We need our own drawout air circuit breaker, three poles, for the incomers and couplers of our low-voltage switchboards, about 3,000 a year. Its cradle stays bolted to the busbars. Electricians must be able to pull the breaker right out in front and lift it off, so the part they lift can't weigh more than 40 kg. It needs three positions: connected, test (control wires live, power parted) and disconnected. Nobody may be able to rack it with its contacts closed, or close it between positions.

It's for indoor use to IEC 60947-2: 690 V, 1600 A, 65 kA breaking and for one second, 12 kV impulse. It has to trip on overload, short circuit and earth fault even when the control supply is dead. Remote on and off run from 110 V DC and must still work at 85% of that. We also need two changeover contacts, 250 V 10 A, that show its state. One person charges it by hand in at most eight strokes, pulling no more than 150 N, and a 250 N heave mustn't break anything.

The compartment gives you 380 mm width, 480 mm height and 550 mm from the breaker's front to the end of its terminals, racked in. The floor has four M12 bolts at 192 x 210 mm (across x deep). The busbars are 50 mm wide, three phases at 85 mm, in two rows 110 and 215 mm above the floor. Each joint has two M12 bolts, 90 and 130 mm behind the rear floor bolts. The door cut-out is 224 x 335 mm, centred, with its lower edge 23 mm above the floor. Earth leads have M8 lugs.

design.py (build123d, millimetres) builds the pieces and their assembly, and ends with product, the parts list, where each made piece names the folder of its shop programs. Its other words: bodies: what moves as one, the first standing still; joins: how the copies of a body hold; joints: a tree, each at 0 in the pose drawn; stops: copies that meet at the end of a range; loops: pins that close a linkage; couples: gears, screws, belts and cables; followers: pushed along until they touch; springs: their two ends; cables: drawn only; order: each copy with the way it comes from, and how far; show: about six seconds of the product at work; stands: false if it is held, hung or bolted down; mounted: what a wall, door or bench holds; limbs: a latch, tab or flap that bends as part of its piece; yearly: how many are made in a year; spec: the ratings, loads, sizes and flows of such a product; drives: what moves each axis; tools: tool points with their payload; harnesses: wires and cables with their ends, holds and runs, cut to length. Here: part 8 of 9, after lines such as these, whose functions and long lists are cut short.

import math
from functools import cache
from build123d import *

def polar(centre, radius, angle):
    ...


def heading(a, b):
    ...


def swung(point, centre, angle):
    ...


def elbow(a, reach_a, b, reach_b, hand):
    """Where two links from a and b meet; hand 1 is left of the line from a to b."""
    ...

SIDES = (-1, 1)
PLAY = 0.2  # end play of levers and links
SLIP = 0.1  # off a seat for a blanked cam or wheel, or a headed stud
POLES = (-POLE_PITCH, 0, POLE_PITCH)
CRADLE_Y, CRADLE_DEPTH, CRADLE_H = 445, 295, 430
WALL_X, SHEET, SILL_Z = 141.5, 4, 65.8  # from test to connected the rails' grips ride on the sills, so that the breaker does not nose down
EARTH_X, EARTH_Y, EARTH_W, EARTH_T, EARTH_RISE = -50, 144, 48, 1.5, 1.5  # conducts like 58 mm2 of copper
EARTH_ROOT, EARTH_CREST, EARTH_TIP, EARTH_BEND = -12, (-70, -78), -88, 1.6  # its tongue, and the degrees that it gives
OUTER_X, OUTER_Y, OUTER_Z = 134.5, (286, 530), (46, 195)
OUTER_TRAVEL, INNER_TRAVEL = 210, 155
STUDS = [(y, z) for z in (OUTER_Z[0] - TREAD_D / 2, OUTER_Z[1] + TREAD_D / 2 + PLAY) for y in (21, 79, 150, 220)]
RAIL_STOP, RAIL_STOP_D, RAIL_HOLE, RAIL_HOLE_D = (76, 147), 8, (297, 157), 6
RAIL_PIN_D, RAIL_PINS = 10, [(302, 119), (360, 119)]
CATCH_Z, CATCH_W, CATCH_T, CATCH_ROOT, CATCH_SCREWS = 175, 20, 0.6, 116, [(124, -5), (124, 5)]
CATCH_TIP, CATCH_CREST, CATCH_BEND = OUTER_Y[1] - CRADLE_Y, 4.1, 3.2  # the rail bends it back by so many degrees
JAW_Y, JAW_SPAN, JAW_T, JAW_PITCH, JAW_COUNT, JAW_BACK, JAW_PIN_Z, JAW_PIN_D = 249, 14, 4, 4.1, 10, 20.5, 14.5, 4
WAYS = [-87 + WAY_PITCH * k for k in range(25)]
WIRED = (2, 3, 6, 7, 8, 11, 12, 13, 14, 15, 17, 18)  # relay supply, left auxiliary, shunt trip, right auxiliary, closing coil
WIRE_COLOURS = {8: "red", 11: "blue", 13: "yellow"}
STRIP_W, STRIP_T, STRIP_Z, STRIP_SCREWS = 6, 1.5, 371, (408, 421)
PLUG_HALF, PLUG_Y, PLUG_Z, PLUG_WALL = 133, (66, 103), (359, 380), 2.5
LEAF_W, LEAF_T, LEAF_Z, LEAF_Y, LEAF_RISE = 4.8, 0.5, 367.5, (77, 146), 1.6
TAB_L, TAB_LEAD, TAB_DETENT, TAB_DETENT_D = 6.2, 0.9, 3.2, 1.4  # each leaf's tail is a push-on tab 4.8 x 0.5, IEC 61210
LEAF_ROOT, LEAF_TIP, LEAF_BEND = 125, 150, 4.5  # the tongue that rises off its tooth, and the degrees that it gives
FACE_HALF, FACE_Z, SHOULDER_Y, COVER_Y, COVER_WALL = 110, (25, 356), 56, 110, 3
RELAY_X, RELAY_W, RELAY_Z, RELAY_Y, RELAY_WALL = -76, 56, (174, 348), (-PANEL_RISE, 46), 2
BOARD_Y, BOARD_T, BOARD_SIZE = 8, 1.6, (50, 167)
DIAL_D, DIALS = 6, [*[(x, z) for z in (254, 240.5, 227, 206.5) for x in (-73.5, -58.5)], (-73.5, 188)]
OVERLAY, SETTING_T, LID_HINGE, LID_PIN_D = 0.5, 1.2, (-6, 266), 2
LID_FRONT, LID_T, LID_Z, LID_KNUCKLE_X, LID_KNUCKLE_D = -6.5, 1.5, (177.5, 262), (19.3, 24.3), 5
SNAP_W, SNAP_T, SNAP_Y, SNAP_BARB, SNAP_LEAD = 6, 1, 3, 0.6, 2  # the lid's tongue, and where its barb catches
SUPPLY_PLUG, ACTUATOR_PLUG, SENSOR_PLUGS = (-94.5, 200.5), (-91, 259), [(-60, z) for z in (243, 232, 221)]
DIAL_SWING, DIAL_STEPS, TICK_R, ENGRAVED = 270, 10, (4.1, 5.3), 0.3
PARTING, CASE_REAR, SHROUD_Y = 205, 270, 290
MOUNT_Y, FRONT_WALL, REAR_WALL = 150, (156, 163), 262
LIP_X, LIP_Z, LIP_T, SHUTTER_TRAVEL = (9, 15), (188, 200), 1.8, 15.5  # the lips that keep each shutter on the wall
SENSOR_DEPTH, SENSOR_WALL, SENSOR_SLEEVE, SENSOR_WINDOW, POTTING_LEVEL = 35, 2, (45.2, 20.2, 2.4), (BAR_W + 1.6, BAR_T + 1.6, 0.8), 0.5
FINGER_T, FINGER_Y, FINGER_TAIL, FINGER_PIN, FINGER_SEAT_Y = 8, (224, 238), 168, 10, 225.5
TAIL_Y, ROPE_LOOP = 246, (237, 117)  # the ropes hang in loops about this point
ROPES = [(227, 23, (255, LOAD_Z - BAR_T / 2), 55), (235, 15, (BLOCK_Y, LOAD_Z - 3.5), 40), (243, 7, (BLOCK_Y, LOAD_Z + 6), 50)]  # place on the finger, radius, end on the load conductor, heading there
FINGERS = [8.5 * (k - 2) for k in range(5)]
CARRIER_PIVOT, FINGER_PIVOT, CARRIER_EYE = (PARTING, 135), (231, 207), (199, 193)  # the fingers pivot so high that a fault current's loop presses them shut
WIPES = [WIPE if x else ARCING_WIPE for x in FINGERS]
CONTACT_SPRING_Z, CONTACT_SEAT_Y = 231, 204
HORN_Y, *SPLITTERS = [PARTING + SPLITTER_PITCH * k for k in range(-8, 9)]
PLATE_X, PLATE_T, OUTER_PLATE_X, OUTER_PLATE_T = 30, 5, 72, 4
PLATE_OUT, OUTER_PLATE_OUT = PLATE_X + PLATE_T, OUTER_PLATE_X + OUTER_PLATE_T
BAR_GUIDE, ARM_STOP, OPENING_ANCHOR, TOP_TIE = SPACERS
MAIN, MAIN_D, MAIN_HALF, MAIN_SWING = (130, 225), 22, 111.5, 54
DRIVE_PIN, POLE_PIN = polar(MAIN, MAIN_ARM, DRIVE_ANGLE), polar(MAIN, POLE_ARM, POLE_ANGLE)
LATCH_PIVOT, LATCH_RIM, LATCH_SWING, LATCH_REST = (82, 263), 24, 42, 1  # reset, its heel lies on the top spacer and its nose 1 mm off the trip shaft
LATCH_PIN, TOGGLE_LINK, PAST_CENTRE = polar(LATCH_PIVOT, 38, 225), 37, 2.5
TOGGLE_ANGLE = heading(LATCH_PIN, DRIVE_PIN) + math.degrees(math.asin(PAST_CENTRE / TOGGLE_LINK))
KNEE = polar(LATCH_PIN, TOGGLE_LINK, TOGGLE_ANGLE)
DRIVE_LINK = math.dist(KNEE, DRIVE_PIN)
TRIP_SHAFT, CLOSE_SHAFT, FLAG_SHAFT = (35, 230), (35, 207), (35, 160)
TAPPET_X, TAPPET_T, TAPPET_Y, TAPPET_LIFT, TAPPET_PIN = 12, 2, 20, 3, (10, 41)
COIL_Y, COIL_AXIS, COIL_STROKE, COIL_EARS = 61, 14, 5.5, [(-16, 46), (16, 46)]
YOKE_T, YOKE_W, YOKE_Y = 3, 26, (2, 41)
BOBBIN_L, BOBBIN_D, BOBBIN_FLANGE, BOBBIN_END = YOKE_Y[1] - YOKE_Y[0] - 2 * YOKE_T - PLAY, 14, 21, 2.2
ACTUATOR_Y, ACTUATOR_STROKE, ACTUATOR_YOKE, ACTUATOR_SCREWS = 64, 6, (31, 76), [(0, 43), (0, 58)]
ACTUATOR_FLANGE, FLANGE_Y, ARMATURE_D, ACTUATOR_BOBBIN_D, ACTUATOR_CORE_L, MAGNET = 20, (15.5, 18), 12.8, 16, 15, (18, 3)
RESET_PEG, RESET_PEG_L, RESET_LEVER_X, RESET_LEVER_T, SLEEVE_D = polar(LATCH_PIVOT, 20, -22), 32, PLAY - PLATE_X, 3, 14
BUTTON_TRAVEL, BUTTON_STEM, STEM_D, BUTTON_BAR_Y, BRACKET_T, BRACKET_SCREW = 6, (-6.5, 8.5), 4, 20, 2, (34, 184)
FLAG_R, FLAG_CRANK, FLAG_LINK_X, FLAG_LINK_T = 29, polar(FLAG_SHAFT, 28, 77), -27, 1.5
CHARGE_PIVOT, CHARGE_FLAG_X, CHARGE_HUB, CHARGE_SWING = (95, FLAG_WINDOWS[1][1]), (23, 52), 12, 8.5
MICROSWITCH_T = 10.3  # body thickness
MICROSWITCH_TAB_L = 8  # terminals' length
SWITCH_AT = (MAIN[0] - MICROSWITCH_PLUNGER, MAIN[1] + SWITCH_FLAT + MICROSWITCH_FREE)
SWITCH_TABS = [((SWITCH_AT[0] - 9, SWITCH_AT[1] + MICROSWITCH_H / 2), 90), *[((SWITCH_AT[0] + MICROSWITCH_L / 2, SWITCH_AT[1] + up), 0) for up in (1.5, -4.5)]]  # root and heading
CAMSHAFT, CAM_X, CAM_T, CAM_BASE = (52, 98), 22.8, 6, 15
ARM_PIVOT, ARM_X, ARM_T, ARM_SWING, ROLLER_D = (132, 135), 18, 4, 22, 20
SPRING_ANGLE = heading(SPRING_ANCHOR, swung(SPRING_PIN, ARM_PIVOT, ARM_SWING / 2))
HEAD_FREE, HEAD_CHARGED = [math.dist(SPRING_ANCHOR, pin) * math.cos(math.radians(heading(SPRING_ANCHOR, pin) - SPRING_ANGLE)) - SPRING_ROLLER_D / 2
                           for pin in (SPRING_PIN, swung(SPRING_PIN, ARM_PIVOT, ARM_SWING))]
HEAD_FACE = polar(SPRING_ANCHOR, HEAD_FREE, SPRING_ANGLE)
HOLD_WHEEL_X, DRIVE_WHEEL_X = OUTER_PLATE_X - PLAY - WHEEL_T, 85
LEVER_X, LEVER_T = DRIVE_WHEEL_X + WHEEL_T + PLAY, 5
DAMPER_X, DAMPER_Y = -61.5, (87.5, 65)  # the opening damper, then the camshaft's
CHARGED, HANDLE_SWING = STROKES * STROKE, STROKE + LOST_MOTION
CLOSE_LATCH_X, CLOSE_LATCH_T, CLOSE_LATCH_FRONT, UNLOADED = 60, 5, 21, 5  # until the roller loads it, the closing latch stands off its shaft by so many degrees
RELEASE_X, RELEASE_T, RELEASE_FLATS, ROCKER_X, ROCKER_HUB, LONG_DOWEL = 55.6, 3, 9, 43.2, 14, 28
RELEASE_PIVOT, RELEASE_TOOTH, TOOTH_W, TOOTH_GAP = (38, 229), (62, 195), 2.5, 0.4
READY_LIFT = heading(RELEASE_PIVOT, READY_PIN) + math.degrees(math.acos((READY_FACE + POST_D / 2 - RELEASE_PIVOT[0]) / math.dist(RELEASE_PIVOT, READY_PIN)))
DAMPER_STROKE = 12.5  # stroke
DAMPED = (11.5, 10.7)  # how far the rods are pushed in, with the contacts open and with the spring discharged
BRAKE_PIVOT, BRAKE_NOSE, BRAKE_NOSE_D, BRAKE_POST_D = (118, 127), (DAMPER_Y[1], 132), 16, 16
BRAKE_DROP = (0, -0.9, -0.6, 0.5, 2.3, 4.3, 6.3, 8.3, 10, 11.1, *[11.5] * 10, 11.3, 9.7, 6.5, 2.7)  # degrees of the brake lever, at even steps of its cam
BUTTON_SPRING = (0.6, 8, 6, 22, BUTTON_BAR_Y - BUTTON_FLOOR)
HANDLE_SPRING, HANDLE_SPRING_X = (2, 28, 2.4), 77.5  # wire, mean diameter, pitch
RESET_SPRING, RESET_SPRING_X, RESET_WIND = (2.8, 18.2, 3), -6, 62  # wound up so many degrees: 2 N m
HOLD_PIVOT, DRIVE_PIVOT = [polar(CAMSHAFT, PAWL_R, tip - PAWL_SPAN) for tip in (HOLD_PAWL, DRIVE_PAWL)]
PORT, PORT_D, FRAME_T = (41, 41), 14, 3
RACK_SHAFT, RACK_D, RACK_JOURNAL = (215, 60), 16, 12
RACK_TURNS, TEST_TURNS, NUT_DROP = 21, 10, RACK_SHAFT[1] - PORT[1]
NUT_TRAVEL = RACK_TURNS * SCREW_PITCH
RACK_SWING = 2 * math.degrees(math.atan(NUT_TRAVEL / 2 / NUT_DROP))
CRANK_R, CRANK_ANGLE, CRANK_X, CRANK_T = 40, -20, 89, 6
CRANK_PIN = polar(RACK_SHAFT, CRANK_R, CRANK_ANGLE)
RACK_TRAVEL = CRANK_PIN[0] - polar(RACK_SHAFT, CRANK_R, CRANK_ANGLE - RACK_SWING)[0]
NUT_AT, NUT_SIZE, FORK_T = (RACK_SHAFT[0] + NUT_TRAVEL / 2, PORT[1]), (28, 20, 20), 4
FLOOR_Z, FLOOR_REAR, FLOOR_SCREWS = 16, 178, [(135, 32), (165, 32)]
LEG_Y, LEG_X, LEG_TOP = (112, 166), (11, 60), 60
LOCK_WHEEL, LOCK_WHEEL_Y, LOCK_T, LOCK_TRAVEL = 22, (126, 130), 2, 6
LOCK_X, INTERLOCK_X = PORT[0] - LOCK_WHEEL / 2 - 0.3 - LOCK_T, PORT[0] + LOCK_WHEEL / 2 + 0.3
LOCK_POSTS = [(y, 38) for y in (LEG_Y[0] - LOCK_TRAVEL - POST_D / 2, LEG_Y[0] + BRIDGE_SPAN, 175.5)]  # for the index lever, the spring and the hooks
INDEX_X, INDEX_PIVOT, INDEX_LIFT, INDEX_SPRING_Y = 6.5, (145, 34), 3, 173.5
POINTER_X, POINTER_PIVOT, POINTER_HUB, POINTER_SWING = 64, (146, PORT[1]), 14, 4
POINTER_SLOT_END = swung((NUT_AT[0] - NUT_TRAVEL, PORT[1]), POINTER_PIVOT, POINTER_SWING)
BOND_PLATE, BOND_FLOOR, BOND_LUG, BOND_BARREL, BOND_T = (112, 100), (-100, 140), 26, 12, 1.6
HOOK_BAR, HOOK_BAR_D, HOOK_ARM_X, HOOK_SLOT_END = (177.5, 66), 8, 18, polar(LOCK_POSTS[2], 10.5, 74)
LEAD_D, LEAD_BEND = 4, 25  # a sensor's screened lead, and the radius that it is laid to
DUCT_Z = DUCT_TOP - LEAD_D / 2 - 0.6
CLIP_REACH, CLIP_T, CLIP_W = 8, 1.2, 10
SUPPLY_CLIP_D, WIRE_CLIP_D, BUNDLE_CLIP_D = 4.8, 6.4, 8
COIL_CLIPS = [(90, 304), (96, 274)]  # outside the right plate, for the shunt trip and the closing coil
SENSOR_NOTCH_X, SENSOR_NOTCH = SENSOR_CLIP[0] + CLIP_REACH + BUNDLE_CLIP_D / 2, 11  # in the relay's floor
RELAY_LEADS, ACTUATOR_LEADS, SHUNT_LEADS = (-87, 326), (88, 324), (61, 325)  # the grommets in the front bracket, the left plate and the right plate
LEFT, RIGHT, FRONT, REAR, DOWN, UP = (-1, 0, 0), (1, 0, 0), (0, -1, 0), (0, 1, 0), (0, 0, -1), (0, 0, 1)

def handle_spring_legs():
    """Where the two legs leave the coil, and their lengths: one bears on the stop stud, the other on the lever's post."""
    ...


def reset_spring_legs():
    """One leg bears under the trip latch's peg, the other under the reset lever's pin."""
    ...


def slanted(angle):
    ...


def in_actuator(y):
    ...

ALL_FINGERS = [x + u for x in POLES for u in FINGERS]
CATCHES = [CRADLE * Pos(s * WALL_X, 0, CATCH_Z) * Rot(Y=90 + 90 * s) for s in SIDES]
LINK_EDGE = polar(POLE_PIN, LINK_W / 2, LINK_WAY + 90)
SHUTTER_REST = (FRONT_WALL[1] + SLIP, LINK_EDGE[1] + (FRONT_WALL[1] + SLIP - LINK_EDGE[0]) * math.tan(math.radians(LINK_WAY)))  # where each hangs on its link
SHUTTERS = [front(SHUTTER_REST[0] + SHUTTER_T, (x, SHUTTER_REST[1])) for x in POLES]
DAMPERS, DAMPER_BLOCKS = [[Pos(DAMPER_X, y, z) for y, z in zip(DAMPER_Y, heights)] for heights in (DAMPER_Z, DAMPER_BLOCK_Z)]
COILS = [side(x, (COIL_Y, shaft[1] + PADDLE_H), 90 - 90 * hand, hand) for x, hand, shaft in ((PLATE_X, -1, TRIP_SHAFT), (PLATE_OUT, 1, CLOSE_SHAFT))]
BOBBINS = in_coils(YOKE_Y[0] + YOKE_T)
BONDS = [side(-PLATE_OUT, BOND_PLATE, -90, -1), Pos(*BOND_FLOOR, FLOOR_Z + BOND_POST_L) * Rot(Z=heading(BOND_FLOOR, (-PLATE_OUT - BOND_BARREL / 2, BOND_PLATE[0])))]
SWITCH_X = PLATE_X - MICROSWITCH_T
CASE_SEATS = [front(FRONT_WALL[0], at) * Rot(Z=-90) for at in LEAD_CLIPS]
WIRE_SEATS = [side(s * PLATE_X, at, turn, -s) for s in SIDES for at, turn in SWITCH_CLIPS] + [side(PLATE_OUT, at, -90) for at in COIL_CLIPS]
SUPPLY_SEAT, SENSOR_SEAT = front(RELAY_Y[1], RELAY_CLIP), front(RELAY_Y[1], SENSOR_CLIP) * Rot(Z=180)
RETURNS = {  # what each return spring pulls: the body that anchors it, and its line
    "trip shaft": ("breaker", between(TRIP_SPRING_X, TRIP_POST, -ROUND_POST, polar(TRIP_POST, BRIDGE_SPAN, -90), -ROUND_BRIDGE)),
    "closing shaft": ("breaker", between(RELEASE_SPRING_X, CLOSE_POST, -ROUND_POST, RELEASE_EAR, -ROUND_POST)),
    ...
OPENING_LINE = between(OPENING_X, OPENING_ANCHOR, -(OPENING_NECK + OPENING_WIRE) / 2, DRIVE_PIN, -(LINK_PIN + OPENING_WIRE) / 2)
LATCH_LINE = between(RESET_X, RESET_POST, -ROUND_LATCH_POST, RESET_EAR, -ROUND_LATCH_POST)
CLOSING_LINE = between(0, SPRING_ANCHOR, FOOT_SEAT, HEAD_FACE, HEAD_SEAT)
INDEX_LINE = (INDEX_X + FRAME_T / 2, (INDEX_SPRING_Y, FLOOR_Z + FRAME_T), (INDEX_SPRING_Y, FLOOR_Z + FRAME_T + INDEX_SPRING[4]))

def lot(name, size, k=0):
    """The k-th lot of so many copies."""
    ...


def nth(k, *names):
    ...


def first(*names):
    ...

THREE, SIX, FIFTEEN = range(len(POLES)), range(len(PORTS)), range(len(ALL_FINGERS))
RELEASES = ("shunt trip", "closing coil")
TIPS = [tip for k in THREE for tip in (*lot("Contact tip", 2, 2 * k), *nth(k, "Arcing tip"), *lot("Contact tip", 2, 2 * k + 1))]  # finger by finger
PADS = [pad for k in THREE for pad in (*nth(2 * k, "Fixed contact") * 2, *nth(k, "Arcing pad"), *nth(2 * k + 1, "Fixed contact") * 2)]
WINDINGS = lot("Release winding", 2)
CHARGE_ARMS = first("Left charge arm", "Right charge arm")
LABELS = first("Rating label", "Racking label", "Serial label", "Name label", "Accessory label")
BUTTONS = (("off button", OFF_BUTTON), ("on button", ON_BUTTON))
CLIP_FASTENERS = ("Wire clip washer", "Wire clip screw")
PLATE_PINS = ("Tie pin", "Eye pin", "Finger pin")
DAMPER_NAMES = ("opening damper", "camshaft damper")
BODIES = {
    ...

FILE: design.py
    **{f"finger {k + 1}": [f"Contact finger-{k + 1}", TIPS[k]] for k in FIFTEEN},
    **{f"pole link {k + 1}": nth(k, "Pole link") for k in THREE},
    **{f"link shutter {k + 1}": nth(k, "Link shutter") for k in THREE},
    **{name: nth(k, "Damper rod") for k, name in enumerate(DAMPER_NAMES)},
    "brake lever": first("Brake lever"),
    "main shaft": first("Main shaft", "Drive pin", "Opening pin", "Damper lever") + lot("Shaft lever", 6) + [copy for k in THREE for copy in nth(k, "Link pin", "Link pin clip", "Drive pin clip", "Opening pin clip")],
    "trip latch": ["Trip latch-1", "Spring post-4", "Reset peg-1", "Reset spring-1"],
    "reset lever": first("Reset lever", "Reset pin"),
    "toggle": lot("Toggle link", 2) + lot("Toggle pin", 2),
    "knee": first("Drive link"),
    "camshaft": first("Camshaft", "Wheel sleeve", "Brake cam", "Latch roller") + lot("Camshaft clip", 2) + lot("Charging cam", 2) + lot("Ratchet wheel", 2) + ["Pivot stud-3"],
    "handle": first("Handle lever", "Handle grip") + lot("Grip pin", 2) + ["Pivot stud-2", "Long post-2", "Return spring-5"],
    "holding pawl": nth(0, "Pawl", "Pawl post"),
    "driving pawl": nth(1, "Pawl", "Pawl post"),
    "charge arm": CHARGE_ARMS + lot("Roller stud", 2) + lot("Cam roller", 2) + first("Push pin", "Head pin", "Spring roller"),
    "spring head": first("Spring head", "Closing spring"),
    "trip shaft": first("Trip shaft", "Trip paddle") + lot("Paddle screw", 2),
    "closing shaft": ["Closing shaft-1", "Release lever-1", "Spring post-5"],
    "release paddle": first("Release paddle"),
    "closing pawl": ["Closing pawl-1", "Pivot stud-7", "Long post-3"],
    "trip tappet": first("Trip tappet"),
    "closing latch": ["Closing latch-1", "Latch post-2", "Flag pin-1", "Ready pin-1"],
    "off button": ["Off button-1", "Button retainer-1"],
    "on button": ["On button-1", "Button retainer-2"],
    "trip actuator": first("Actuator plunger", "Actuator nose"),
    **{name: nth(k, "Coil plunger", "Coil pusher") for k, name in enumerate(RELEASES)},
    **{f"auxiliary {k + 1}": nth(k, "Switch plunger") for k in range(2)},
    "state flag": first("State flag"),
    "charge flag": first("Charge flag"),
    "flag link": first("Flag link"),
    "racking screw": first("Racking screw", "Lock wheel") + lot("Thrust collar", 3) + lot("Collar pin", 4),
    "racking nut": first("Racking nut", "Nut pin", "Index pin"),
    "index lever": first("Index lever"),
    "racking shaft": first("Racking shaft") + lot("Racking fork", 2) + lot("Racking crank", 2) + lot("Crank pin", 2),
    "position pointer": first("Position pointer"),
    "lock plate": first("Lock plate") + lot("Lock pin", 2) + lot("Lock post", 3),
    "holding hooks": lot("Holding hook", 2) + first("Hook bar", "Hook arm"),
    "interlock bar": first("Interlock bar"),
    "relay lid": first("Relay lid"),
    **{f"dial {k + 1}": nth(k, "Setting dial") for k in range(len(DIALS))}}


def joined(kind, copies, *hosts):
    """The copies are shared out evenly among the hosts."""
    return [[copy, hosts[n * len(hosts) // len(copies)], kind] for n, copy in enumerate(copies)]


JOINS = [
    *joined("weld", lot("Hook plate", 2) + lot("Anchor plate", 2), "Base pan-1"),
    ["Cradle label-1", "Base pan-1", "glue"],
    *joined("weld", lot("Rail strip", 2), *lot("Outer rail", 2)),
    *joined("weld", lot("Hold down", 2), *lot("Outer rail", 2)),
    *[["Rail tie-1", rail, "weld"] for rail in lot("Outer rail", 2)],
    *joined("stake", lot("Rail stud", 2 * len(STUDS)), "Left wall-1", "Right wall-1"),
    *joined("stake", lot("Rail pin", 4), "Left rail-1", "Right rail-1"),
    *joined("press", lot("Base insert", 6) + first("Shutter insert"), "Rear base-1"),
    *[["Rear base-1", terminal, "overmould"] for terminal in lot("Terminal", 6)],
    *[["Front case-1", insert, "overmould"] for insert in lot("End insert", 4)],
    *[[pin, cheek, "press"] for k in SIX for pin in lot("Cluster pin", 2, k) for cheek in lot("Cluster cheek", 2, k)],
    *[[case, rail, "rests"] for case in first("Front case", "Rear case") for rail in first("Left rail", "Right rail")],
    *joined("press", lot("Chute insert", 3) + lot("Mechanism insert", 4) + lot("Cover insert", 4) + lot("Side insert", 4)[::2] + lot("Stud insert", 2), "Front case-1"),
    *joined("press", lot("Sensor insert", 6) + lot("Chute insert", 3, 1) + lot("Side insert", 4)[1::2], "Rear case-1"),
    *joined("braze", lot("Contact block", 3) + lot("Conductor block", 3), *lot("Stab", 6)),
    *joined("braze", lot("Fixed contact", 6), *lot("Contact block", 3)),
    *joined("braze", lot("Arcing pad", 3), *lot("Contact block", 3)),
    *joined("braze", TIPS, *lot("Contact finger", 15)),
    *joined("glue", lot("Supply winding", 6), *lot("Supply bobbin", 6)),
    *joined("glue", lot("Measuring winding", 3), *lot("Measuring former", 3)),
    *[join for name, count in (("Sensor housing", 3), ("Sensor core", 6), ("Supply winding", 6), ("Measuring winding", 3)) for join in joined("glue", lot(name, count), *lot("Sensor potting", 3))],
    *joined("press", lot("Carrier pin", 3), *lot("Contact carrier", 3)),
    *[[pin, plate, "press"] for k in THREE for pin in nth(k, *PLATE_PINS) for plate in lot("Carrier plate", 2, k)],
    *[[plate, liner, "press"] for k in THREE for plate in lot("Splitter plate", len(SPLITTERS), k) + nth(k, "Arc horn") for liner in lot("Chute liner", 2, k)],
    *joined("press", lot("Chute pin", 12), *lot("Chute shell", 3)),
    *joined("press", [copy for k in range(2) for copy in nth(k, "Camshaft bush", "Needle cup", "Spring post")], "Left plate-1", "Right plate-1"),
    *joined("press", ["Needle cup-3", "Pawl post-3", "Pivot stud-6", "Release stop-1"], "Right plate-1"),
    *joined("press", ["Needle cup-4", "Spring post-3", *first("Latch post", "Latch stop", "Pivot stud")], "Outer plate-1"),
    *joined("press", lot("End bush", 2), *lot("End bearing", 2)),
    *joined("press", ["Pivot stud-7", "Long post-3", "Flag pin-1", "Ready pin-1"], *first("Closing pawl", "Closing latch")),
    *joined("press", ["Spring post-5", "Actuator nose-1"], *first("Release lever", "Actuator plunger")),
    ["Handle stop-1", "Outer plate-1", "stake"],
    *joined("press", lot("Relay nut", 3) + lot("Wire clip nut", 2), "Front bracket-1"),
    *joined("press", ["Pivot stud-2", "Long post-2", *lot("Grip pin", 2)], "Handle lever-1"),
    *joined("press", [*lot("Pawl post", 2), "Latch post-2", "Spring post-4", "Long post-1"], *lot("Pawl", 2), *first("Closing latch", "Trip latch", "Left plate")),
    ["Pivot stud-3", "Ratchet wheel-1", "press"],

    ["Plunger stop-1", "Left plate-1", "press"],
    *joined("press", ["Pivot stud-4", "Pivot stud-5"], "Screw bracket-1"),
    *joined("stake", lot("Roller stud", 2), *CHARGE_ARMS),
    *[[pin, arm, "press"] for pin in first("Push pin", "Head pin") for arm in CHARGE_ARMS],
    *[[pin, link, "press"] for pin in lot("Toggle pin", 2) for link in lot("Toggle link", 2)],
    *joined("weld", lot("Shaft lever", 6) + first("Damper lever"), "Main shaft-1"),
    *joined("press", lot("Coil core", 2), *lot("Coil yoke", 2)),
    *joined("glue", lot("Guide tube", 2), *lot("Coil yoke", 2)),
    *joined("glue", lot("Coil bobbin", 2), *lot("Guide tube", 2)),
    *joined("press", lot("Coil pusher", 2), *lot("Coil plunger", 2)),
    *joined("glue", WINDINGS, *lot("Coil bobbin", 2)),
    *[[f"Actuator {a}-1", f"Actuator {b}-1", "glue"] for a, b in (("winding", "bobbin"), ("bobbin", "tube"), ("tube", "yoke"), ("magnet", "yoke"), ("core", "magnet"))],
    *joined("press", first("Reset peg", "Reset pin"), *first("Trip latch", "Reset lever")),
    *joined("press", lot("Button retainer", 2), "Off button-1", "On button-1"),
    *joined("weld", first("Screw bracket", "Racking stay"), "Racking floor-1"),
    *joined("weld", first("Thrust block", "Racking stay"), "Screw bracket-1"),
    ["Thrust block-1", "Racking stay-1", "weld"],
    *joined("press", lot("Cover standoff", 2) + first("Earth standoff"), "Racking floor-1"),
    *joined("weld", lot("Racking fork", 2) + lot("Racking crank", 2), "Racking shaft-1"),
    *joined("press", lot("Crank pin", 2), *lot("Racking crank", 2)),
    ["Hook arm-1", "Hook bar-1", "weld"],
    *[["Hook bar-1", hook, "press"] for hook in lot("Holding hook", 2)],
    *joined("press", first("Nut pin", "Index pin"), "Racking nut-1"),
    *joined("press", lot("Collar pin", 4), "Racking screw-1"),
    *joined("stake", lot("Lock pin", 2), "Lock plate-1"),
    *joined("press", lot("Lock post", 3), "Lock plate-1"),
    *joined("snap", first("Grommet") + lot("Plate grommet", 2), *first("Front bracket", "Left plate", "Right plate")),
    *joined("glue", LABELS, "Front cover-1"),
    *joined("glue", first("Display bezel", "Setting plate"), "Relay case-1"),
    *joined("press", lot("Lid pin", 2), "Relay case-1"),
    *joined("solder", first("Display", "Test socket") + lot("Setting pot", len(DIALS)), "Relay board-1"),
    *joined("snap", lot("Plug leaf", len(WIRED)), "Plug block-1")]

# ---------------------------------------------------------------- motion


def hinge(name, on, x, at, **more):
    return {"name": name, "type": "hinge", "on": on, "moves": name, "at": [x, *at], "axis": list(RIGHT), **more}


def slide(name, on, at, axis, travel, **more):
    return {"name": name, "type": "slide", "on": on, "moves": name, "at": list(at), "axis": list(axis), "range": [0, travel], **more}


def tongue(name, copy, low, high, root, axis, bend):
    """What lies between two corners of a springy piece bends about its root."""
    return {"name": name, "of": copy, "box": [list(low), list(high)], "at": list(root), "axis": list(axis), "range": [0, bend]}


def loop(a, b, x, at, slot_to=None):
    slot = {"type": "slot", "along": list(slanted(heading(at, slot_to)))} if slot_to else {}
    return {"between": [a, b], "at": [x, *at], "axis": list(RIGHT), **slot}


def follower(joint, toward, *copies):
    return {"joint": joint, "between": list(copies), "toward": toward}


def spring(copy, a, b, line):
    x, start, end = line
    return {"copy": copy, "from": [a, [x, *start]], "to": [b, [x, *end]]}


def stops(joint, ends, *copies):
    return [{"joint": joint, "at": end, "between": list(copies)} for end in ends]


def knee_when_open(latch):
    """How far the toggle is folded, with the contacts open and the trip latch at that angle."""
    top, foot = swung(LATCH_PIN, LATCH_PIVOT, latch), swung(DRIVE_PIN, MAIN, -MAIN_SWING)
    knee = elbow(top, TOGGLE_LINK, foot, DRIVE_LINK, -1)
    return heading(knee, foot) - heading(top, knee) - heading(KNEE, DRIVE_PIN) + TOGGLE_ANGLE


def racked(share):
    """Screw and rails at that share of the racking turns."""
    fork = math.degrees(math.atan((0.5 - share) * NUT_TRAVEL / NUT_DROP))
    return {"racking screw": share * 360 * RACK_TURNS, "outer rails": OUTER_TRAVEL - RACK_TRAVEL + CRANK_PIN[0] - polar(RACK_SHAFT, CRANK_R, CRANK_ANGLE + fork - RACK_SWING / 2)[0]}


def leg_tips(copy, a, b, x, centre, sizes, legs, hand=1):
    """A torsion spring, from the tip of one leg to the tip of the other."""
    (start, end, first_leg, last_leg), (_, mean, pitch) = legs, sizes
    return {"copy": copy, "from": [a, [x, *polar(polar(centre, mean / 2, start), first_leg, start - 90)]],
            "to": [b, [x + hand * pitch * (end - start) / 360, *polar(polar(centre, mean / 2, end), last_leg, end + 90)]]}


OPEN = {"camshaft": CHARGED, "trip latch": LATCH_REST, "knee": knee_when_open(LATCH_REST)}
CONNECTED = {"inner rails": INNER_TRAVEL, **racked(1)}
RELEASED = 14.5  # degrees by which the closing coil turns the closing shaft; the ON button gives 11, and the latch clears at 7.8
SNAP_BEND = round(math.degrees(SNAP_BARB / (SNAP_Y + SNAP_BARB - RELAY_Y[0])), 1)
LIMBS = [
    tongue("lid snap", "Relay lid-1", (RELAY_X - SNAP_W, RELAY_Y[0] + SLIP, LID_Z[0] - 1), (RELAY_X + SNAP_W, BOARD_Y, LID_Z[0] + 2),
           (RELAY_X, RELAY_Y[0], LID_Z[0] + SNAP_T / 2), RIGHT, SNAP_BEND),
    tongue("earth tongue", "Earth spring-1", (-EARTH_W, EARTH_TIP - 1, 0), (EARTH_W, EARTH_ROOT, FLOOR_Z + 2 * EARTH_RISE),
           (EARTH_X, CRADLE_Y + EARTH_Y + EARTH_ROOT, SHEET + EARTH_T / 2), RIGHT, EARTH_BEND),
    *[tongue(f"catch tongue {k + 1}", f"Rail catch-{k + 1}", (-1, CATCH_TIP - 1, -CATCH_W), (CATCH_CREST + 1, CATCH_ROOT, CATCH_W),
             (place * Pos(CATCH_T / 2, CATCH_ROOT)).position, (DOWN, UP)[k], CATCH_BEND) for k, place in enumerate(CATCHES)],
    *[tongue(f"plug tongue {k + 1}", f"Plug leaf-{k + 1}", (-LEAF_W, LEAF_ROOT, -1), (LEAF_W, LEAF_TIP + 1, STRIP_Z + 2 * LEAF_RISE - LEAF_Z),
             (WAYS[way], LEAF_ROOT, LEAF_Z + LEAF_T / 2), LEFT, LEAF_BEND) for k, way in enumerate(WIRED)]]

# The cranks draw the rails in by the hook plates, the handle's pawl turns the camshaft, the closing pawl the closing shaft, and the push pin straightens the toggle.
JOINTS = [
    slide("outer rails", "cradle", (OUTER_X, CRADLE_Y, RAIL_STOP[1]), REAR, OUTER_TRAVEL),
    slide("inner rails", "outer rails", (OUTER_X, *RAIL_PINS[0]), REAR, INNER_TRAVEL, moves="breaker"),
    *[slide(name, "breaker", (place * Pos(0, 20, COIL_AXIS)).position, DOWN, COIL_STROKE, after=CONNECTED) for name, place in zip(RELEASES, COILS)],  # fed through the control plug
    slide("lock plate", "breaker", (LOCK_X, *LOCK_POSTS[1]), REAR, LOCK_TRAVEL),
    hinge("racking screw", "breaker", PORT[0], (LEG_Y[0], PORT[1]), axis=list(REAR), range=[0, 360 * RACK_TURNS], after={"lock plate": LOCK_TRAVEL, **OPEN}),
    slide("racking nut", "breaker", (PORT[0], *NUT_AT), FRONT, NUT_TRAVEL),
    hinge("racking shaft", "breaker", 0, RACK_SHAFT),
    hinge("holding hooks", "breaker", 0, RACK_SHAFT),
    hinge("position pointer", "breaker", POINTER_X, POINTER_PIVOT),
    hinge("index lever", "breaker", INDEX_X, INDEX_PIVOT, range=[-INDEX_LIFT - 1, 0]),
    *[slide(name, "breaker", (x, BUTTON_BAR_Y, z), REAR, BUTTON_TRAVEL) for name, (x, z) in BUTTONS],
    slide("trip actuator", "breaker", in_actuator(ACTUATOR_YOKE[0]).position, DOWN, ACTUATOR_STROKE),
    slide("trip tappet", "breaker", (TAPPET_X, *FLAG_SHAFT), UP, TAPPET_LIFT + PLAY),
    hinge("trip shaft", "breaker", 0, TRIP_SHAFT, range=[-16.5, 0]),
    hinge("closing shaft", "breaker", RELEASE_X, CLOSE_SHAFT, range=[-RELEASED, 0]),
    hinge("release paddle", "breaker", ROCKER_X, CLOSE_SHAFT, range=[-16.5, 0]),
    hinge("closing pawl", "release paddle", RELEASE_X, RELEASE_PIVOT, range=[-2, 1.5 - READY_LIFT]),
    hinge("handle", "breaker", LEVER_X, CAMSHAFT, range=[0, HANDLE_SWING]),
    hinge("camshaft", "breaker", 0, CAMSHAFT, after={"closing shaft": -RELEASED}, holds_by=["Pawl-1", "Ratchet wheel-1"]),
    hinge("brake lever", "breaker", DAMPER_X, BRAKE_PIVOT, range=[min(BRAKE_DROP) - 0.5, max(BRAKE_DROP) + 0.5]),
    *[slide(name, "breaker", place.position, UP, 0, range=[-pushed, DAMPER_STROKE - pushed]) for name, place, pushed in zip(DAMPER_NAMES, DAMPERS, (0, DAMPED[1]))],
    hinge("holding pawl", "breaker", HOLD_WHEEL_X, HOLD_PIVOT, range=[-5, 5.5]),
    hinge("driving pawl", "handle", DRIVE_WHEEL_X, DRIVE_PIVOT, range=[-2, 8.5]),
    hinge("closing latch", "breaker", CLOSE_LATCH_X, FLAG_SHAFT, range=[-UNLOADED - 6, 0]),
    hinge("charge arm", "breaker", 0, ARM_PIVOT, range=[0, ARM_SWING + 0.5]),
    slide("spring head", "breaker", (0, *HEAD_FACE), slanted(SPRING_ANGLE + 180), HEAD_FREE - HEAD_CHARGED + 1),
    hinge("charge flag", "breaker", PLATE_OUT, CHARGE_PIVOT, range=[-1, CHARGE_SWING]),
    hinge("trip latch", "breaker", 0, LATCH_PIVOT, range=[-LATCH_SWING, LATCH_REST], after={"off button": BUTTON_TRAVEL, "camshaft": CHARGED, "knee": knee_when_open(-LATCH_SWING)}),
    hinge("reset lever", "trip latch", RESET_LEVER_X, LATCH_PIVOT, range=[0, 24]),
    hinge("toggle", "trip latch", 0, LATCH_PIN),
    hinge("knee", "toggle", 0, KNEE, range=[0, OPEN["knee"]], after={"camshaft": CHARGED, "trip latch": LATCH_REST}, holds_by="load"),  # short of centre, the poles throw it back
    hinge("main shaft", "breaker", 0, MAIN),
    *[hinge(f"pole link {k + 1}", "main shaft", POLES[k], POLE_PIN) for k in THREE],
    *[hinge(f"carrier {k + 1}", "breaker", POLES[k], CARRIER_PIVOT) for k in THREE],
    *[slide(f"link shutter {k + 1}", "breaker", place.position, DOWN, SHUTTER_TRAVEL) for k, place in enumerate(SHUTTERS)],
    *[hinge(f"finger {k + 1}", f"carrier {k // len(FINGERS) + 1}", ALL_FINGERS[k], FINGER_PIVOT, range=[-WIPES[k % len(FINGERS)], 1]) for k in FIFTEEN],
    hinge("flag link", "main shaft", FLAG_LINK_X, DRIVE_PIN),
    hinge("state flag", "breaker", 0, FLAG_SHAFT),
    hinge("interlock bar", "main shaft", INTERLOCK_X, DRIVE_PIN),
    *[slide(f"auxiliary {k + 1}", "breaker", (s * (SWITCH_X + MICROSWITCH_T / 2), MAIN[0], SWITCH_AT[1]), UP, 2.2) for k, s in enumerate(SIDES)],
    hinge("relay lid", "breaker", RELAY_X, LID_HINGE, range=[-180, 0], after={"lid snap": SNAP_BEND}, holds_by="hand"),
    *[hinge(f"dial {k + 1}", "breaker", x, (BOARD_Y, z), axis=list(REAR), range=[-DIAL_SWING / 2, DIAL_SWING / 2], holds_by=nth(k, "Setting pot", "Setting dial")) for k, (x, z) in enumerate(DIALS)]]

STOPS = [
    *stops("outer rails", (0, OUTER_TRAVEL), "Outer rail-2", "Rail stop-2"),
    *stops("inner rails", (0,), "Slide roller-3", "Outer rail-2"),
    *stops("inner rails", (INNER_TRAVEL,), "Slide roller-4", "Outer rail-2"),
    *stops("lock plate", (0,), "Lock post-3", "Thrust block-1"),
    *stops("lock plate", (LOCK_TRAVEL,), "Lock pin-1", "Screw bracket-1"),
    *stops("racking screw", (0,), "Thrust collar-3", "Racking nut-1"),
    *stops("racking screw", (360 * RACK_TURNS,), "Thrust collar-2", "Racking nut-1"),
    *stops("handle", (0, HANDLE_SWING), "Handle lever-1", "Handle stop-1"),
    *stops("charge arm", (0,), "Right charge arm-1", "Spacer-2"),
    *stops("trip actuator", (0,), "Actuator plunger-1", "Actuator core-1"),
    *stops("trip actuator", (ACTUATOR_STROKE,), "Actuator plunger-1", "Plunger stop-1"),
    *stops("trip latch", (LATCH_REST,), "Trip latch-1", "Spacer-4"),
    *stops("reset lever", (0,), "Reset lever-1", "Reset peg-1"),
    *stops("closing shaft", (0,), "Release lever-1", "Release stop-1"),
    *[stop for k, name in enumerate(RELEASES) for end, copy in ((0, "Coil pusher"), (COIL_STROKE, "Coil plunger")) for stop in stops(name, (end,), *nth(k, copy, "Coil core"))],
    *stops("knee", (0,), "Toggle link-1", "Frame pin-3"),
    *stops("knee", (OPEN["knee"],), "Damper lever-1", "Damper block-1")]

LOOPS = [
    loop("knee", "main shaft", 0, DRIVE_PIN),
    *[loop(f"pole link {k + 1}", f"carrier {k + 1}", POLES[k], CARRIER_EYE) for k in THREE],
    *[loop(f"pole link {k + 1}", f"link shutter {k + 1}", POLES[k], SHUTTER_REST, LINK_EDGE) for k in THREE],
    loop("flag link", "state flag", FLAG_LINK_X, FLAG_CRANK),
    loop("interlock bar", "breaker", INTERLOCK_X, BAR_GUIDE, DRIVE_PIN),
    loop("racking shaft", "racking nut", PORT[0], NUT_AT, RACK_SHAFT),
    loop("holding hooks", "lock plate", HOOK_ARM_X, LOCK_POSTS[2], HOOK_SLOT_END),
    loop("position pointer", "racking nut", POINTER_X, NUT_AT, POINTER_SLOT_END)]

FOLLOWERS = [
    follower("trip tappet", -1, "Trip tappet-1", "Lock pin-2"),
    follower("trip shaft", 1, *first("Trip paddle", "Off button", "Trip tappet", "Coil pusher", "Actuator nose")),
    follower("release paddle", 1, "Release paddle-1", "On button-1", "Coil pusher-2"),
    follower("reset lever", -1, "Reset pin-1", "Actuator plunger-1"),
    follower("holding pawl", 1, "Pawl-1", "Ratchet wheel-1"),
    follower("driving pawl", 1, "Pawl-2", "Ratchet wheel-2"),
    follower("closing latch", 1, "Closing latch-1", "Latch roller-1"),
    follower("closing pawl", 1, *first("Closing pawl", "Ready pin", "Opening pin", "Trip paddle", "Release lever")),
    follower("brake lever", 1, "Brake lever-1", "Brake cam-1"),
    *[follower(name, -1, f"Damper rod-{k + 1}", lever) for k, (name, lever) in enumerate(zip(DAMPER_NAMES, first("Damper lever", "Brake lever")))],
    follower("charge arm", -1, "Cam roller-2", "Charging cam-2"),
    follower("spring head", -1, "Spring head-1", "Spring roller-1"),
    follower("charge flag", 1, "Charge flag-1", "Flag pin-1"),
    follower("index lever", 1, "Index lever-1", "Index pin-1"),
    follower("earth tongue", -1, "earth tongue", "Racking floor-1"),
    *[follower(f"catch tongue {k + 1}", -1, f"catch tongue {k + 1}", f"Outer rail-{k + 1}") for k in range(2)],
    *[follower(f"plug tongue {k + 1}", -1, f"plug tongue {k + 1}", f"Terminal strip-{way + 1}") for k, way in enumerate(WIRED)],
    *[follower(f"finger {k + 1}", -1, TIPS[k], PADS[k]) for k in FIFTEEN],
    *[follower(f"auxiliary {k + 1}", -1, f"Switch plunger-{k + 1}", "Main shaft-1") for k in range(2)]]

SPRINGS = [
    spring("Closing spring-1", "breaker", "spring head", CLOSING_LINE),
    spring("Opening spring-1", "breaker", "main shaft", OPENING_LINE),
    spring("Index spring-1", "breaker", "index lever", INDEX_LINE),
    spring("Latch spring-1", "breaker", "trip latch", LATCH_LINE),
    {"copy": "Actuator spring-1", "from": ["breaker", list(in_actuator(ACTUATOR_YOKE[0]).position)], "to": ["trip actuator", list(in_actuator(FLANGE_Y[1]).position)]},
    *[spring(f"Return spring-{k + 1}", anchor, body, line) for k, (body, (anchor, line)) in enumerate(RETURNS.items())],
    *[spring(f"Contact spring-{k + 1}", f"carrier {k // len(FINGERS) + 1}", f"finger {k + 1}", (ALL_FINGERS[k], (CONTACT_SEAT_Y, CONTACT_SPRING_Z), (FINGER_SEAT_Y, CONTACT_SPRING_Z))) for k in FIFTEEN],
    *[spring(f"Button spring-{k + 1}", "breaker", name, (x, (BUTTON_BAR_Y, z), (BUTTON_BAR_Y - BUTTON_SPRING[4], z))) for k, (name, (x, z)) in enumerate(BUTTONS)],
    leg_tips("Handle spring-1", "breaker", "handle", HANDLE_SPRING_X, CAMSHAFT, HANDLE_SPRING, handle_spring_legs()),
    leg_tips("Reset spring-1", "trip latch", "reset lever", RESET_SPRING_X, LATCH_PIVOT, RESET_SPRING, reset_spring_legs(), -1)]

# ---------------------------------------------------------------- circuits
# Main circuit, 690 V 1600 A a pole: line terminal, cluster, stab, fixed contact, five fingers, fifteen copper ropes, load stab through its sensor, cluster, load terminal.
# The switchboard's control wires end on the cradle's screw terminals; its 110 V DC is fused at 6 A, and each auxiliary circuit at 10 A at most. Strips and leaves carry them on to the breaker.
# Relay, 110 V DC 0.1 A on ways 3 and 4 (P1, P2) to its J1; its 24 V store fires the trip actuator from J2 with 1.5 A for 20 ms: harness Relay.
# Each sensor feeds the relay with 0.73 A and gives it 0.17 V at 1600 A, by two twisted pairs under a screen that is grounded at J3, J4 or J5 only: harness Sensors.
# Shunt trip on ways 12 and 13 (C1, C2), closing coil on ways 18 and 19 (A1, A2): 110 V DC to J1 of each pulse board, and from its J2 to the coil, 4.4 A for 0.1 s and then 0.27 A: harnesses Shunt trip and Closing coil.
# Auxiliary changeover contacts, 250 V 10 A: the left on ways 7 to 9 (11, 12, 14), the right on ways 14 to 16 (21, 22, 24): harnesses Left auxiliary and Right auxiliary.
# Earth: mechanism, harness Bond of 35 mm2, racking floor, earth spring, base pan, walls, side lugs, M8 earth bolts; the faces of these joints are left bare of powder.


def rope(k, y, r, end, way):
    """Bare, finely stranded copper, 35 mm2 for 107 A, formed and welded to a finger's tail and to the load conductor as a part of the moving contact; its loop is the slack for opening."""
    x = ALL_FINGERS[k]
    bends = [((y - 6, CARRIER_PIVOT[1]), -105), (polar(ROPE_LOOP, r, 185), -85), (polar(ROPE_LOOP, r, 270), 0), (end, way)]
    return {"d": 8, "finish": "copper", "through": [[f"finger {k + 1}", [x, y, FINGER_TAIL], list(DOWN)], *[["breaker", [x, *at], list(slanted(angle))] for at, angle in bends]]}


CABLES = [rope(k, *sizes) for k in FIFTEEN for sizes in ROPES]

AUXILIARY_WIRE, CONTROL_WIRE, COIL_WIRE, ACTUATOR_WIRE, BOND_WIRE = "1.5 mm2 flex", "0.75 mm2 flex", "0.75 mm2 silicone", "AWG22", "35 mm2 flex"
SENSOR_CABLE, SENSOR_CORE = "4x0.14 screened PTFE cable", "0.14 mm2 PTFE"  # it starts beside a warm main conductor
AUXILIARY_AMPS, RELEASE_AMPS, RELAY_AMPS, ACTUATOR_AMPS, SENSOR_AMPS = 10, 4.4, 0.1, 1.5, 0.73
DROP_Y, DROP_R = (SHOULDER_Y + COVER_WALL + PLUG_Y[0]) / 2, 8.5  # under the hood each wire turns down between the cover and the plug
TAB_Z = LEAF_Z + LEAF_T / 2


def wire_end(copy, by, at, out, **more):
    return {"on": copy, "by": by, "at": list(at), "out": list(out), **more}


def leaf_end(way, after="Plug screw-2"):
    """A receptacle, pushed onto the tab of that way's leaf before the hood goes on."""
    return wire_end(f"Plug leaf-{WIRED.index(way) + 1}", "spade 4.8", (WAYS[way], LEAF_Y[0] + TAB_L, TAB_Z), FRONT, row=list(RIGHT), after=after)


def drop(way):
    """The start of a run, from that way's leaf down out of the hood."""
    return f"way {way + 1}", (WAYS[way], DROP_Y, TAB_Z - DROP_R)


def way_wire(net, way, to, size, amps):
    return [net, f"way {way + 1}.1", to, f"{size} {WIRE_COLOURS.get(way, 'white')}", amps]


def coil_end(copy, bobbin):
    """A winding comes with its two leads, taped down under its wrap; they leave it to the rear, under the upper flange."""
    return wire_end(copy, "lead", (bobbin * Pos(0, 0, BOBBIN_L - 3 * BOBBIN_END)).position + (0, (BOBBIN_FLANGE - PLAY) / 2, 0), REAR, row=list(UP))


def in_clip(copy, seat, d, **more):
    middle = Plane(seat * Pos(-CLIP_REACH - d / 2, 0, CLIP_T + d / 2))
    return {"by": copy, "at": list(middle.origin), "along": list(middle.y_dir), **more}


def in_wire_clip(k):
    return in_clip(f"Wire clip-{k + 1}", WIRE_SEATS[k], WIRE_CLIP_D)


def breakout(at, way):
    return {"at": list(at), "along": list(way)}


def run(start, *onward, **more):
    """From an end or hold, by the points that the fitter leads it through, with its free length, to the next."""
    *points, length, end = onward
    return {"via": [start, length, *map(list, points), end], **more}


def auxiliary_harness(k, name, ways):
    """Pushed onto its switch and clipped to the plate before the mechanism is stacked, while the rear tabs can be reached.
    Closing the breaker releases the switch: its normally open tab, the upper one, is the breaker's break contact."""
    s, (common, upper, lower) = SIDES[k], [(SIDES[k] * (SWITCH_X + MICROSWITCH_T / 2), *polar(root, MICROSWITCH_TAB_L - TAB_L, way)) for root, way in SWITCH_TABS]
    inward, flag = (-s, 0, 0), (0, TAB_L / 2, 0)
    return {
        "name": name, "after": f"Switch screw-{2 * k + 2}",
        "ends": {"common": wire_end(f"Auxiliary switch-{k + 1}", "spade 4.8", common, UP, row=list(RIGHT)),
                 **{tab: wire_end(f"Auxiliary switch-{k + 1}", "flag 4.8", Vector(at) + flag, inward, row=list(REAR)) for tab, at in (("break", upper), ("make", lower))},
                 **{f"way {way + 1}": leaf_end(way) for way in ways}},
        "holds": {hold: in_wire_clip(n) for n, hold in enumerate(("lower clip", "upper clip"), 2 * k)},
        "runs": [run("common", 27, "lower clip"),
                 run("break", (s * 12, 141, 256), (s * 22, 125, 275), 63, "lower clip"),
                 run("make", (s * 9, 144, 253), (s * 21, 128, 277), 71, "lower clip"),
                 run("lower clip", 36, "upper clip"),
                 *[run(*drop(way), (WAYS[way], 72, 350), ((WAYS[way] + s * 26) / 2, 90, 346), 82, "upper clip") for way in ways]],
        "wires": [way_wire(f"AX{k + 1}{n}", way, f"{tab}.1", AUXILIARY_WIRE, AUXILIARY_AMPS) for way, tab, n in zip(ways, ("common", "break", "make"), (1, 2, 4))]}


def release_harness(k, mark, ways):
    """A command lead with a three-way plug and the coil's leads with a two-way plug, clipped clear of the opening spring.
    The shunt trip's crimped wires are threaded through the right plate before their housings go on."""
    (y, z), inside = SHUNT_LEADS, k == 0
    holds = {"clip": in_wire_clip(k + 4), "fork": breakout((58, COIL_CLIPS[k][0] + 13, COIL_CLIPS[k][1] + 12), RIGHT)}
    if inside:
        holds["join"] = breakout((22, y, z), RIGHT)
        runs = [*[run(*drop(way), 52, "join") for way in ways], run("coil", (14, 80, 305), (10, 68, 322), 55, "join"), run("join", (PLATE_OUT, y, z), (46, 70, 321), 50, "clip")]
    else:
        runs = [*[run(*drop(way), (WAYS[way] - 4, DROP_Y, 340), (46, 78, 292), 110, "clip") for way in ways], run("coil", 35, "clip")]
    return {
        "name": RELEASES[k].capitalize(), "after": "Plug screw-2",
        "ends": {**{f"way {way + 1}": leaf_end(way) for way in ways}, "coil": coil_end(WINDINGS[k], BOBBINS[k]),
                 **{port: {"board": f"Pulse board-{k + 1}", "ref": ref, "keyed": f"marker sleeve {mark}", "fitted_in_place": inside} for port, ref in (("command", "J1"), ("output", "J2"))}},
        "holds": holds,
        "runs": [*runs, run("clip", 26, "fork"), run("fork", (36, 30)[k], "command"), run("fork", (52, 46)[k], "output")],
        "wires": [*[way_wire(f"{mark}{n}>{net}", way, f"command.{pin}", CONTROL_WIRE, RELEASE_AMPS) for way, (n, net, pin) in zip(ways, ((1, "LINE", 3), (2, "GND", 1)))],
                  *[[net, f"coil.{pin}", f"output.{pin}", f"{COIL_WIRE} {colour}", RELEASE_AMPS] for net, pin, colour in (("LINE", 1, "red"), ("COIL", 2, "black"))]]}

def relay_harness():
    """The relay's supply and the actuator's leads. The relay is plugged before it is screwed on; the slack for that lies in it, beyond the clip,
    where no lever can reach it, and along its left wall, apart from the sensors' tails."""
    ways, (y, z), grommet = WIRED[:2], ACTUATOR_LEADS, (RELAY_LEADS[0], RELAY_Y[1], RELAY_LEADS[1])
    return {
        "name": "Relay", "after": "Bracket screw-1",
        "ends": {**{f"way {way + 1}": leaf_end(way, "Bracket screw-1") for way in ways}, "actuator": coil_end("Actuator winding-1", in_actuator(ACTUATOR_YOKE[0] + YOKE_T)),
                 "supply": {"board": "Relay board-1", "ref": "J1"}, "trip": {"board": "Relay board-1", "ref": "J2"}},
        "holds": {"clip": in_clip("Supply clip-1", SUPPLY_SEAT, SUPPLY_CLIP_D)},
        "runs": [*[run(*drop(way), grommet, 92, "clip") for way in ways],
                 run("actuator", (-PLATE_X, y, z), (-PLATE_OUT, y, z), (-45, 74, z), (-76, 58, z), grommet, 128, "clip"),
                 run("clip", (-98, 42, 268), (-98, 28, 238), (-96, 42, 208), 122, "supply", cover="twisted", dressed=True),
                 run("clip", (-89, 42, 262), (-86, 39, 243), (-89, 29, 248), 86, "trip", cover="twisted")],
        "wires": [*[way_wire(f"P{pin}>{net}", way, f"supply.{pin}", CONTROL_WIRE, RELAY_AMPS) for way, pin, net in zip(ways, (1, 2), ("LINE", "RETURN"))],
                  *[[net, f"actuator.{pin}", f"trip.{pin}", f"{ACTUATOR_WIRE} {colour}", ACTUATOR_AMPS] for net, pin, colour in (("STORE", 1, "red"), ("COIL", 2, "black"))]]}


def sensor_harness():
    """Each sensor is potted with its lead, which lies in a duct under the case. The three are tied together and enter the relay from below, where their tails have the slack for plugging."""
    wall, phases = FRONT_WALL[0] - CLIP_T - LEAD_D / 2, range(1, len(POLES) + 1)
    fork, fan, jacket = Vector(SENSOR_NOTCH_X, RELAY_Y[1] - CLIP_T - BUNDLE_CLIP_D / 2, 180), 10, 30  # above the fork the leads fan out by so many degrees each, and end their jackets

    def cores(n):
        """Two twisted pairs, and the screen's tail on pin 3."""
        return [(f"CT{n}A", "1", "brown", SENSOR_AMPS), (f"CT{n}B", "2", "white", SENSOR_AMPS), ("GND", "3", "black", 0), ("MIDDLE", "4", "green", 0), (f"SIGNAL{n}", "5", "yellow", 0)]

    def flare(x):
        return [(*polar((x - LEAD_BEND, wall + LEAD_BEND), LEAD_BEND, angle), DUCT_Z) for angle in (0, -30, -60, -90)]

    def jacket_end(turn):
        r = jacket / math.radians(turn)
        return breakout(fork + (Vector(RIGHT) + Vector(LEFT).rotate(Axis.Y, turn)) * r, Vector(UP).rotate(Axis.Y, turn))

    return {
        "name": "Sensors", "after": "Sensor screw-6",
        "ends": {**{f"sensor {n}": wire_end(f"Sensor potting-{n}", "lead", (x, CASE_REAR + POTTING_LEVEL, DUCT_Z), FRONT) for n, x in zip(phases, POLES)},
                 **{f"strip {n}": {"by": "strip", **jacket_end(n * fan), "body": "breaker"} for n in phases},
                 **{f"input {n}": {"board": "Relay board-1", "ref": f"J{n + 2}", "keyed": f"marker sleeve L{n}"} for n in phases}},
        "holds": {**{f"jaws {n}": {"by": "Front case-1", **breakout((x, PARTING - 1, DUCT_Z), FRONT)} for n, x in zip(phases, POLES)},
                  "single clip": in_clip("Lead clip-1", CASE_SEATS[0], LEAD_D), "pair clip": in_clip("Bundle clip-1", CASE_SEATS[1], BUNDLE_CLIP_D),
                  "join": breakout((-94, 110, 88), FRONT), "relay clip": in_clip("Bundle clip-2", SENSOR_SEAT, BUNDLE_CLIP_D, after="Bundle clip-2"), "fork": breakout(fork, UP)},
        "runs": [*[run(f"sensor {n}", 66, f"jaws {n}") for n in phases],
                 run("jaws 3", *flare(POLES[2]), 110, "single clip"),
                 run("single clip", 87, "pair clip"),
                 run("jaws 2", *flare(POLES[1]), 114, "pair clip"),
                 run("pair clip", 58, "join"),
                 run("jaws 1", 96, "join"),
                 run("join", 108, "relay clip", cover="ties"),
                 run("relay clip", 26, "fork"),
                 *[run("fork", jacket, f"strip {n}") for n in phases],
                 *[run(f"strip {n}", (x - 16 + 4 * n, 41, z + 4), (x - 5 + 2 * n, 35, z + 11), 82 - 10 * n, f"input {n}", cover="twisted") for n, (x, z) in zip(phases, SENSOR_PLUGS)]],
        "cables": [{"kind": SENSOR_CABLE, "d": LEAD_D, "from": f"sensor {n}", "to": f"strip {n}", "cores": [[net, pin, pin, colour, amps] for net, pin, colour, amps in cores(n)]} for n in phases],
        "wires": [[net, f"strip {n}.{pin}", f"input {n}.{pin}", f"{SENSOR_CORE} {colour}", amps] for n in phases for net, pin, colour, amps in cores(n)]}


def bond_harness():
    """Screwed to the racking floor on the bench, and to the left plate once the racking drive is under the case."""
    return {
        "name": "Bond", "after": "Earth screw-2",
        "ends": {name: wire_end(copy, "ring M6", (place * Pos(BOND_LUG, 0, BOND_BARREL / 2 + SLIP)).position, Plane(place).x_dir, drawn=lug, after=screw)
                 for name, copy, place, lug, screw in zip(("plate", "floor"), first("Left plate", "Earth standoff"), BONDS, lot("Earth lug", 2), lot("Earth screw", 2))},
        "runs": [run("plate", 68, "floor")],
        "wires": [["PE", "plate.1", "floor.1", f"{BOND_WIRE} green-yellow"]]}


HARNESSES = [auxiliary_harness(0, "Left auxiliary", WIRED[2:5]), auxiliary_harness(1, "Right auxiliary", WIRED[7:10]), release_harness(0, "C", WIRED[5:7]), release_harness(1, "A", WIRED[10:]),
             relay_harness(), sensor_harness(), bond_harness()]

# ---------------------------------------------------------------- order of assembly


def put(copies, way=None, travel=0):
    step = {"put": [copies] if isinstance(copies, str) else copies}
    return {**step, "from": list(way), "travel": travel} if way else step


def hooked(copy):
    return {**put(copy), "in_place": "threaded"}  # a tension spring is stretched and hooked over its two anchors


def wound(copy):
    return {**put(copy), "in_place": "wound"}


def led(copies, *moves):
    return {**put(copies), "path": [[travel * v for v in way] for way, travel in moves]}


def from_sides(copies, travel, ways=(LEFT, RIGHT)):
    """The first half from the left, the second from the right."""
    half = len(copies) // 2
    return [put(copies[:half], ways[0], travel), put(copies[half:], ways[1], travel)]


def clip_steps(clip, k, way, travel):
    """A clip is wrapped round its wires and screwed down on the k-th seat."""
    return [put(copy, way, travel) for copy in (clip, *nth(k, *CLIP_FASTENERS))]


def group(name, base, *steps):
    return {"group": name, "steps": [put(base), *steps]}


def cluster_steps(k):
    (left, right), fingers = lot("Cluster cheek", 2, k), lot("Cluster finger", 2 * JAW_COUNT, k)
    return group(f"cluster {k + 1}", left, put(lot("Cluster pin", 2, k), RIGHT, 10), *[put(fingers[n:n + 2], RIGHT, 50) for n in range(0, len(fingers), 2)],
                 put(lot("Cluster spring", 2, k), RIGHT, 50), put(lot("Spring bar", 2, k), RIGHT, 50), put(right, RIGHT, 10))


def pole_steps(k):
    n, (left, right) = len(FINGERS), lot("Chute liner", 2, k)
    return [
        group(f"line conductor {k + 1}", nth(k, "Stab"), put(nth(k, "Contact block"), UP, 10), put(lot("Fixed contact", 2, k), FRONT, 10), put(nth(k, "Arcing pad"), FRONT, 10),
              put(nth(k, "Arc runner"), UP, 10), put(nth(k, "Runner screw"), UP, 60)),
        group(f"load conductor {k + 1}", nth(k + 3, "Stab"), put(nth(k, "Conductor block"), UP, 10)),
        *[group(f"tipped finger {f + 1}", nth(f, "Contact finger"), put(TIPS[f], REAR, 10)) for f in range(k * n, k * n + n)],
        group(f"moving contact {k + 1}", nth(k, "Contact carrier"), put(nth(k, "Carrier pin"), RIGHT, 60), put(nth(k, "Pole link"), FRONT, 30),
              *from_sides(lot("Carrier plate", 2, k), 10), put(nth(k, "Tie pin", "Eye pin"), RIGHT, 60), put(lot("Contact spring", n, k), REAR, 40),
              *[put(f"@tipped finger {f + 1}", REAR, 40) for f in range(k * n, k * n + n)], put(nth(k, "Finger pin"), RIGHT, 60), put(f"@load conductor {k + 1}", REAR, 20)),
        group(f"splitter stack {k + 1}", left, put(lot("Splitter plate", len(SPLITTERS), k) + nth(k, "Arc horn"), RIGHT, 10), put(right, RIGHT, 10)),
        group(f"arc chute {k + 1}", nth(k, "Chute shell"), put(nth(k, "Vent plate"), DOWN, 60), put(f"@splitter stack {k + 1}", DOWN, 60), *from_sides(lot("Chute pin", 4, k), 10))]


def sensor_steps(k):
    coils, (left, right) = range(2 * k, 2 * k + 2), lot("Sensor core", 2, k)
    return [
        *[group(f"supply coil {n + 1}", nth(n, "Supply bobbin"), wound(nth(n, "Supply winding"))) for n in coils],
        group(f"supply transformer {k + 1}", left, *[put(f"@supply coil {n + 1}", RIGHT, 30) for n in coils], put(right, RIGHT, 30)),
        group(f"measuring coil {k + 1}", nth(k, "Measuring former"), wound(nth(k, "Measuring winding"))),
        group(f"current sensor {k + 1}", nth(k, "Sensor housing"), put(f"@measuring coil {k + 1}", FRONT, 40), put(f"@supply transformer {k + 1}", FRONT, 40),
              {**put(nth(k, "Sensor potting")), "in_place": "poured"})]


def coil_steps(k):
    return [
        group(f"wound bobbin {k + 1}", nth(k, "Coil bobbin"), wound(WINDINGS[k])),
        group(RELEASES[k], nth(k, "Coil yoke"), put(f"@wound bobbin {k + 1}", (LEFT, RIGHT)[k], 30), *[put(nth(k, name), UP, 45) for name in ("Coil core", "Guide tube", "Coil plunger")],
              put(nth(k, "Coil pusher"), DOWN, 30))]


HANDS = (("Left", RIGHT), ("Right", LEFT))
CONDUCTOR_SET = ("Conductor washer", "Conical washer", "Conductor bolt")
